Our laboratories join flasks, condensers and adapters with ground glass joints. Grease in these joints gets into samples, and ungreased joints seize and break. We need a reusable liner sleeve, with a grip, that goes between the two glass parts.

1. It fits between a ground cone and a ground socket of size 29/32 to ISO 383: taper 1:10 on the diameter, 29.2 mm at the wide end, 32 mm ground length.
2. It seals without grease after a one-handed push of 20 N, from full vacuum to atmospheric pressure. Leakage is no more than 0.001 mbar·l/s.
3. It moves the glass parts no more than 15 mm further apart than in a bare joint, because our stands have little height to spare.
4. Glassware is clamped, but clamps are never quite in line. The joint stays sealed under a side moment of 0.4 N·m, with no vacuum to help it.
5. A gloved hand can free it with a twist of no more than 1 N·m, also after a vacuum run.
6. It works from -78 °C (dry ice bath) to 200 °C.
7. It withstands acetone, ethanol, acids, alkalis and bleach, machine washing, and steam sterilising at 121 °C. It drains fully when stood on either end.
8. Whatever stays outside the socket fits in a 42 mm circle, since the necks of our flasks stand close together.
9. We need 5,000 a year. The works cost should be under 6 euros each, with no more than 2,000 euros spent on special tooling.

The designer's answer:

## What a 1:10 taper does to every number

The taper slopes 0.05 a side. Each 0.05 mm of thickness between the glasses therefore lifts the cone by 1 mm, so the 15 mm limit allows 0.75 mm in all.

The same wedge multiplies force. I take friction of PTFE, the likely material, on ground glass as 0.06 to 0.10, with 0.08 as the usual value.

| Load case | Working | Result |
|---|---|---|
| Hand push | 20 / (0.08 + 0.05) | 154 N radial |
| Full vacuum on 29.2 mm | 670 mm² × 0.101 MPa | 68 N more push |
| Both, at the lowest friction | 88 / (0.06 + 0.05) | 800 N radial |

## Getting a seal out of 20 N

| Option | At the brief's limits | Verdict |
|---|---|---|
| Smooth sleeve, 0.4 mm wall | 154 N over 86 × 24 mm is 0.075 MPa, about a fifteenth of the pressure under narrow ribs | loses |
| Rubber rings in a grooved body | even a body 1.2 mm thick lifts the cone by 24 mm; acetone attacks common heat-resistant rubbers | loses |
| Thin wall with two raised ribs | 77 N on each crest, 0.8 mm wide, is about 1.1 MPa | chosen |

The ribs stand 0.15 mm above the bore. With a 0.4 mm wall the total is 0.55 mm, so the glass parts stand 0.55 / 0.05 = 11 mm further apart. Using the full 0.75 mm would shorten the glass overlap from 21 to 17 mm. The ribs would then have only 0.8 mm to spare at each end.

The crest width is settled by vacuum. At the lowest friction, with the load shared equally, the lower crest carries 400 N on 66 mm², or 6 MPa, and the side moment adds 0.9 MPa. That makes about 7 MPa, against a yield of about 10 MPa for PTFE at room temperature. A 0.4 mm crest would see about 14 MPa. If one rib bore the whole 800 N, it would see 12 MPa and yield.

## Where the ribs may stand

A rib seals only where glass backs it on both sides. Measured from the narrow end, the seated cone reaches down to 8 mm and the socket's mouth is at 29 mm. The ribs are centred at 12.5 and 26.5 mm. The lower foot is 3.8 mm inside the overlap and the upper one 1.8 mm.

The 14 mm between them resists the side moment. One side of a rib unloads when the side force reaches half its radial load. At friction 0.10 that is 33.3 N, and 33.3 N × 14 mm = 0.47 N·m.

The sleeve runs 8 mm past the cone, so the cone's end stays lined as the ribs creep and the cone sinks.

## A collar that grips but never stops the joint

A plain sleeve would leave only a smooth wall, 0.4 mm thick, to hold. I add a collar 37 mm across and 5 mm high at the wide end.

It could rest on the socket's rim as a stop, but it would then take load away from the ribs. Instead the taper is the stop, and the collar's underside stays 6 mm above the rim. A 1.5 mm radius under the collar spreads the load into the thin wall. The neck below this radius is clear for 4.8 mm, which absorbs 0.48 mm of error in diameter.

The collar's bore lies on the same taper line as the rib crests. It steadies the cone's wide end, and the thick ring helps to keep the sleeve on the cone when the joint is opened. The cone bears on bands spread over 27 mm. A 0.5 mm lead-in at 45° guides it in.

After a vacuum run the taper stays locked. At friction 0.10 it holds 587 N, and freeing it takes 587 × 0.10 × 14.1 mm = 0.83 N·m. The wall above the upper rib then carries 830 / (2π × 14.3² × 0.4) = 1.6 MPa in shear, against about 5 MPa at yield, half the tensile value.

Flat collar faces would hold water when the sleeve stands on end. Both faces therefore fall 0.7 mm from the root to the rim. Over 3.6 mm below and 2.9 mm above, that is 11° and 14°, where 3° is the usual least for equipment that must drain. Single drops cling to PTFE on steeper slopes than that, so a drain test must show whether they leave too.

Wet gloves slip on smooth PTFE, so the collar has a straight knurl: 116 grooves, 0.3 mm deep, at 1 mm pitch. The sloping faces and the chamfer leave 5 - 2 × 0.7 - 0.5 = 3.1 mm of height for it. Milled flats would need a second operation. The 0.5 mm chamfer on the top edge cuts deeper than the knurl and so removes its burr there.

## Material and process under a 2,000 euro tooling limit

The solvents, acids, bleach and 200 °C point to the fluoropolymers. FEP is at its limit at 200 °C. PFA would stand the heat and can be moulded, but a mould for hot, corrosive melt breaks the tooling budget, and 35 mm of flow through a 0.4 mm wall is doubtful. PTFE does not flow when molten, but it is sold as tube and turns well.

| Piece | Material | Process | What it asks of the shape |
|---|---|---|---|
| Sleeve, 1 off | unfilled PTFE | turned from tube in one chucking, collar outward | round features and a standard knurl |

Apart from the springs, the only bought item is the tube, 38 mm outside and 24 mm inside. It leaves 0.5 mm a side to clean up on the collar and 0.75 mm at the smallest bore, 25.5 mm.

A 0.4 mm wall bends away from a tool, so the order of cuts matters:

1. Face, turn and knurl the collar while the tube is thick.
2. Bore from the mouth, leaving the ribs and the collar's seat standing. Rib flanks at 30° let one pointed insert cut both sides.
3. Put a tapered plug in the bore from the tailstock, then finish the outside in one pass toward the chuck, with thick stock ahead of the tool.
4. Turn the lead at the narrow end, where the wall thins to 0.25 mm over the last 0.5 mm so that it does not catch on the socket. Part off and deburr.

Ring and plug gauges check both tapers. An error of 0.01 mm in diameter shows as 0.1 mm of depth.

## Putting the joint together

The factory has nothing to assemble. The user pushes the sleeve onto the cone, seats both in the socket with a slight twist, checks that there is a gap under the collar, and hooks on the springs. To open the joint, the user unhooks them, loosens the cone's clamp so that the cone can turn with the sleeve, then twists the collar and pulls.

## Check against the brief

| Need | Verdict |
|---|---|
| 1. Fits 29/32 ware | Met: the outside is 29.2 mm at the socket's mouth; crests and collar bore follow the cone; both tapers are 1:10 |
| 2. Leakage 0.001 mbar·l/s | To be tested |
| 3. 15 mm further apart | Met: 11 mm |
| 4. Side moment 0.4 N·m | To be tested: 0.47 N·m by calculation, but only with the ribs equally loaded, so a way to bed them in evenly must come first |
| 5. Twist up to 1 N·m | Met by calculation at 0.83 N·m if the cone is unclamped and turns with the sleeve; with both glasses held, both faces must slip and it is missed at about 1.6 N·m. The laboratories must be asked whether they can loosen the clamp first. To be tested after hot runs |
| 6. -78 to 200 °C | Material met: PTFE serves from -200 to 260 °C. Cold seal missed if nothing pushes the cone home. Hot seal open: crests to be reworked for creep, then tested |
| 7. Chemicals, washing, steam, draining | Chemicals, washing and steam met by the sleeve: PTFE throughout, sterilised off the glass; open for the springs, whose material is not yet chosen. Draining met in the bore, which has no flat ledge, and for standing water on the collar, whose faces fall at 11° or more; whether single drops also leave the collar is to be tested |
| 8. 42 mm circle | Met by the sleeve: 37 mm; open for the springs, which must pass the collar, and be held on the glass, within the 2.5 mm left a side |
| 9. Cost and tooling | Not costed, nor are the springs; one chucking, bought tube, a standard knurl and no mould serve it, but the tapered plug and taper gauges count as special tooling. All must be priced for 5,000 a year before release |

The weak spots are these:

- **Uneven ribs.** The hand push squeezes the ribs by only 1.1 / 550 × 0.55 = 0.001 mm. If one stands prouder than that, it carries most of the load until it creeps, and the joint resists less side moment. Turning can't be relied on to match them so closely, so a way to bed them in evenly must be worked out before release.
- **Cold.** Over 100 °C of cooling, 0.55 mm of PTFE thins by about 0.007 mm. The cone must follow by 0.14 mm, but the elastic squeeze covers only about 0.02 mm. Vacuum, springs or a second push must close the joint. A pair of springs pulling 20 N in all must therefore come with each sleeve; with vacuum that makes the 88 N already counted. How they hold on glass without hooks is to be worked out, and the cold seal is to be tested with both glasses clamped, since a tight clamp can keep the cone from following.
- **Heat.** PTFE is much softer at 200 °C, with a yield well below the 7 MPa on the crests, so under vacuum the ribs will creep and keep some set. Once the joint cools, the collar's bore then takes part of the load off them. Wider crests, and how many hot runs a sleeve can be reused for, must be worked out from creep data.
- **Holding together.** Friction of 0.06 is only just above the slope of 0.05. Overpressure pushes the joint apart, and ordinary joint clips do not span the extra 11 mm, so springs are needed.
- **Trapped air.** About 0.17 ml is shut in between the ribs and may bleed slowly into a vacuum.
- **Handling.** Tilted entry can fold the thin edge, and a scratch across a rib leaks. Instructions for straight entry and a look at the ribs before each use must be written.

The model below still has no springs, and its crests are not yet reworked for heat. I can't release it before both are settled, the ribs can be bedded in evenly, everything is priced and the tests named above are passed.

design.py (build123d, millimetres) builds the pieces and their assembly, and ends with product, the parts list, where each made piece names the folder of its shop programs. Its other words: bodies: what moves as one, the first standing still; order: each copy with the way it comes from, and how far; yearly: how many are made in a year; spec: the ratings, loads, sizes and flows of such a product.

FILE: design.py
from math import pi, radians, sqrt, tan

from build123d import *


# The collar's bore and both rib crests are an ISO 383 NS 29/32 socket, which takes the glass cone's whole length.
# The outside is the same standard's cone, and enters the glass socket up to SOCKET_Z, where it has JOINT_D.
JOINT_D = 29.2
JOINT_LENGTH = 32
TAPER = 1 / 10  # on the diameter
SLOPE = TAPER / 2

HEIGHT = 40
WALL = 0.4
LEAD_IN = 0.5
TIP_LEAD, TIP_LAND = 0.5, 0.25  # leads the thin edge into the socket

COLLAR_D = 37
COLLAR_HEIGHT = 5
COLLAR_Z = HEIGHT - COLLAR_HEIGHT
COLLAR_CHAMFER = 0.5
COLLAR_FALL = 0.7  # of each face toward the rim, so that water runs off
ROOT_RADIUS = 1.5  # keeps the wall from tearing at the collar

KNURL_PITCH = 1  # straight 90 degree knurl, pressed short of full depth
KNURL_DEPTH = 0.3
KNURL_TEETH = round(pi * COLLAR_D / KNURL_PITCH)

# Two ribs seal, with glass behind them on both sides; their flat crests bear vacuum and side loads without yielding.
RIB_LEVELS = (12.5, 26.5)
RIB_HEIGHT = 0.15
RIB_CREST = 0.8
RIB_FLANK = 30  # degrees

STAND_OFF = (WALL + RIB_HEIGHT) / SLOPE  # added between the glass parts: springs retain such a joint, not a clip
SOCKET_Z = HEIGHT - STAND_OFF  # the glass socket's mouth
RUN_OUT_Z = COLLAR_Z - RIB_HEIGHT / SLOPE  # from here the bore runs straight up into the collar's seat


def seat_radius(z):
    """The seated glass cone, at z above the narrow end."""
    return JOINT_D / 2 - SLOPE * (HEIGHT - z)


def bore_radius(z):
    """The relieved bore beside the ribs."""
    return seat_radius(z) + RIB_HEIGHT


def outer_radius(z):
    """The face that seats in the glass socket."""
    return bore_radius(z) + WALL


def rib_corners(level):
    """Radius and height of each corner of a rib, from the top down."""
    crest = RIB_CREST / 2
    foot = crest + RIB_HEIGHT / tan(radians(RIB_FLANK))
    corners = (bore_radius, foot), (seat_radius, crest), (seat_radius, -crest), (bore_radius, -foot)
    return [(radius(level + up), level + up) for radius, up in corners]


def make_sleeve():
    with BuildPart() as sleeve:
        # Tapered wall, and the grip collar whose seat steadies the cone's wide end
        with BuildSketch(Plane.XZ) as section:
            Polygon(
                (bore_radius(0), 0),
                (bore_radius(0) + TIP_LAND, 0),
                (outer_radius(TIP_LEAD), TIP_LEAD),
                (outer_radius(COLLAR_Z), COLLAR_Z),
                (COLLAR_D / 2, COLLAR_Z + COLLAR_FALL),
                (COLLAR_D / 2, HEIGHT - COLLAR_FALL - COLLAR_CHAMFER),
                (COLLAR_D / 2 - COLLAR_CHAMFER, HEIGHT - COLLAR_FALL),
                (seat_radius(HEIGHT) + LEAD_IN, HEIGHT),  # from here the lead-in guides the glass cone
                (seat_radius(HEIGHT - LEAD_IN), HEIGHT - LEAD_IN),
                (seat_radius(COLLAR_Z), COLLAR_Z),
                (bore_radius(RUN_OUT_Z), RUN_OUT_Z),
                align=None,
            )
            root = section.vertices().sort_by_distance((outer_radius(COLLAR_Z), COLLAR_Z))[0]
            fillet(root, ROOT_RADIUS)
        revolve(axis=Axis.Z)

        # Sealing ribs
        with BuildSketch(Plane.XZ):
            for level in RIB_LEVELS:
                Polygon(*rib_corners(level), align=None)
        revolve(axis=Axis.Z)

        # Knurl
        with BuildSketch(Plane.XY.offset(COLLAR_Z)):
            with PolarLocations(COLLAR_D / 2, KNURL_TEETH):
                RegularPolygon(KNURL_DEPTH, 4)
        extrude(amount=COLLAR_HEIGHT, mode=Mode.SUBTRACT)
    return sleeve.part


if __name__ == "__main__":
    assembly = Compound(children=[
        Location((0, 0, 0)) * make_sleeve(),  # Sleeve-1
    ])

# Handling, in N and mm: one hand has the collar, the other the glass part that is named as the mate.
MODULUS = 550
FRICTION = 0.08  # PTFE on ground glass
WEIGHT = 0.07
FIT_FORCE, SEAT_FORCE = 10, 20  # set by the hand
RELEASE = (FRICTION - SLOPE) / (FRICTION + SLOPE)  # the pull that frees a taper, over the push that seated it
GRIP_Z = COLLAR_Z + COLLAR_HEIGHT / 2
GRIP = {"grip": "Sleeve-1", "at": [COLLAR_D / 2, 0, GRIP_Z]}

# On the cone alone the sleeve is springy: the collar, and each rib with the wall beside it, stretch as hoops.
RIB_R = bore_radius(sum(RIB_LEVELS) / 2)
RIB_HOOP = (1.56 * sqrt(RIB_R * WALL) * WALL + RIB_CREST * RIB_HEIGHT) / RIB_R  # section over radius
COLLAR_WIDTH = COLLAR_D / 2 - seat_radius(GRIP_Z)
COLLAR_HOOP = COLLAR_WIDTH * (COLLAR_HEIGHT - COLLAR_FALL) / ((COLLAR_D - COLLAR_WIDTH) / 2)
FIT_TRAVEL = FIT_FORCE / (FRICTION + SLOPE) / (2 * pi * MODULUS * (COLLAR_HOOP + 2 * RIB_HOOP)) / SLOPE
ON_CONE = JOINT_LENGTH + FIT_TRAVEL

# Between cone and socket it is stiff: the ribs are squeezed through their thickness.
WEDGE_FORCE = SEAT_FORCE / (FRICTION + SLOPE)
CREST_PRESSURE = WEDGE_FORCE / 2 / (2 * pi * RIB_R * RIB_CREST)
WEDGE_TRAVEL = STAND_OFF * CREST_PRESSURE / MODULUS
TWIST_TORQUE = WEDGE_FORCE * FRICTION * (RIB_R + WALL)
IN_SOCKET = SOCKET_Z - FIT_TRAVEL + WEDGE_TRAVEL

product = {
    "name": "PTFE ground joint sleeve with grip collar, NS 29/32",
    "yearly": 5000,
    "pieces": {"Sleeve": {"folder": "sleeve", "material": "PTFE", "finish": "white plastic"}},  # natural, translucent where thin
    "bodies": {"sleeve": ["Sleeve-1"]},
    "order": [{"put": ["Sleeve-1"]}],
    "spec": {
        "size": [COLLAR_D, COLLAR_D, HEIGHT],
        "grams": 7,
        "mates": [["Sleeve-1", "NS 29/32 cone"], ["Sleeve-1", "NS 29/32 socket"]],
        "wetted": ["Sleeve-1"],
        "meets": ["water", "ethanol", "acetone", "acid", "bleach", "autoclave"],  # autoclaved off the glass
        "range_c": [-200, 260],  # as the PTFE cools, vacuum or the joint's springs draw the cone after it
        "acts": [
            {"act": "lift", "mate": "bench", **GRIP, "from": 0, "to": 50,
             "by": ["weight"], "curve": [[0, WEIGHT], [50, WEIGHT]], "source": "worked"},
            {"act": "ground joint: push the sleeve onto the cone", "mate": "NS 29/32 cone", **GRIP,
             "from": 0, "to": ON_CONE, "by": ["taper friction on the glass"],
             "curve": [[0, 0], [JOINT_LENGTH, 0], [ON_CONE, FIT_FORCE]], "source": "worked"},
            # In the next three the glass cone, self-locked in the sleeve, moves with it; its own weight comes on top.
            {"act": "ground joint: seat the fitted sleeve in the socket", "mate": "NS 29/32 socket", **GRIP,
             "from": 0, "to": IN_SOCKET, "by": ["ribs squeezed by the glass"],
             "curve": [[0, 0], [IN_SOCKET - WEDGE_TRAVEL, 0], [IN_SOCKET, SEAT_FORCE]], "source": "worked"},
            {"act": "twist the collar to free the joint", "mate": "NS 29/32 socket", **GRIP,
             "from": 0, "to": 90, "by": ["taper friction on the glass"],
             "curve": [[0, 0], [2, TWIST_TORQUE], [90, TWIST_TORQUE]], "source": "worked"},
            {"act": "ground joint: pull the fitted sleeve out of the socket", "mate": "NS 29/32 socket", **GRIP,
             "from": 0, "to": IN_SOCKET, "by": ["taper friction on the glass"],
             "curve": [[0, SEAT_FORCE * RELEASE], [WEDGE_TRAVEL, WEIGHT], [IN_SOCKET, WEIGHT]], "source": "worked"},
            {"act": "ground joint: pull the sleeve off the cone", "mate": "NS 29/32 cone", **GRIP,
             "from": 0, "to": ON_CONE, "by": ["taper friction on the glass"],
             "curve": [[0, FIT_FORCE * RELEASE], [FIT_TRAVEL, 0], [ON_CONE, 0]], "source": "worked"},
        ],
    },
}
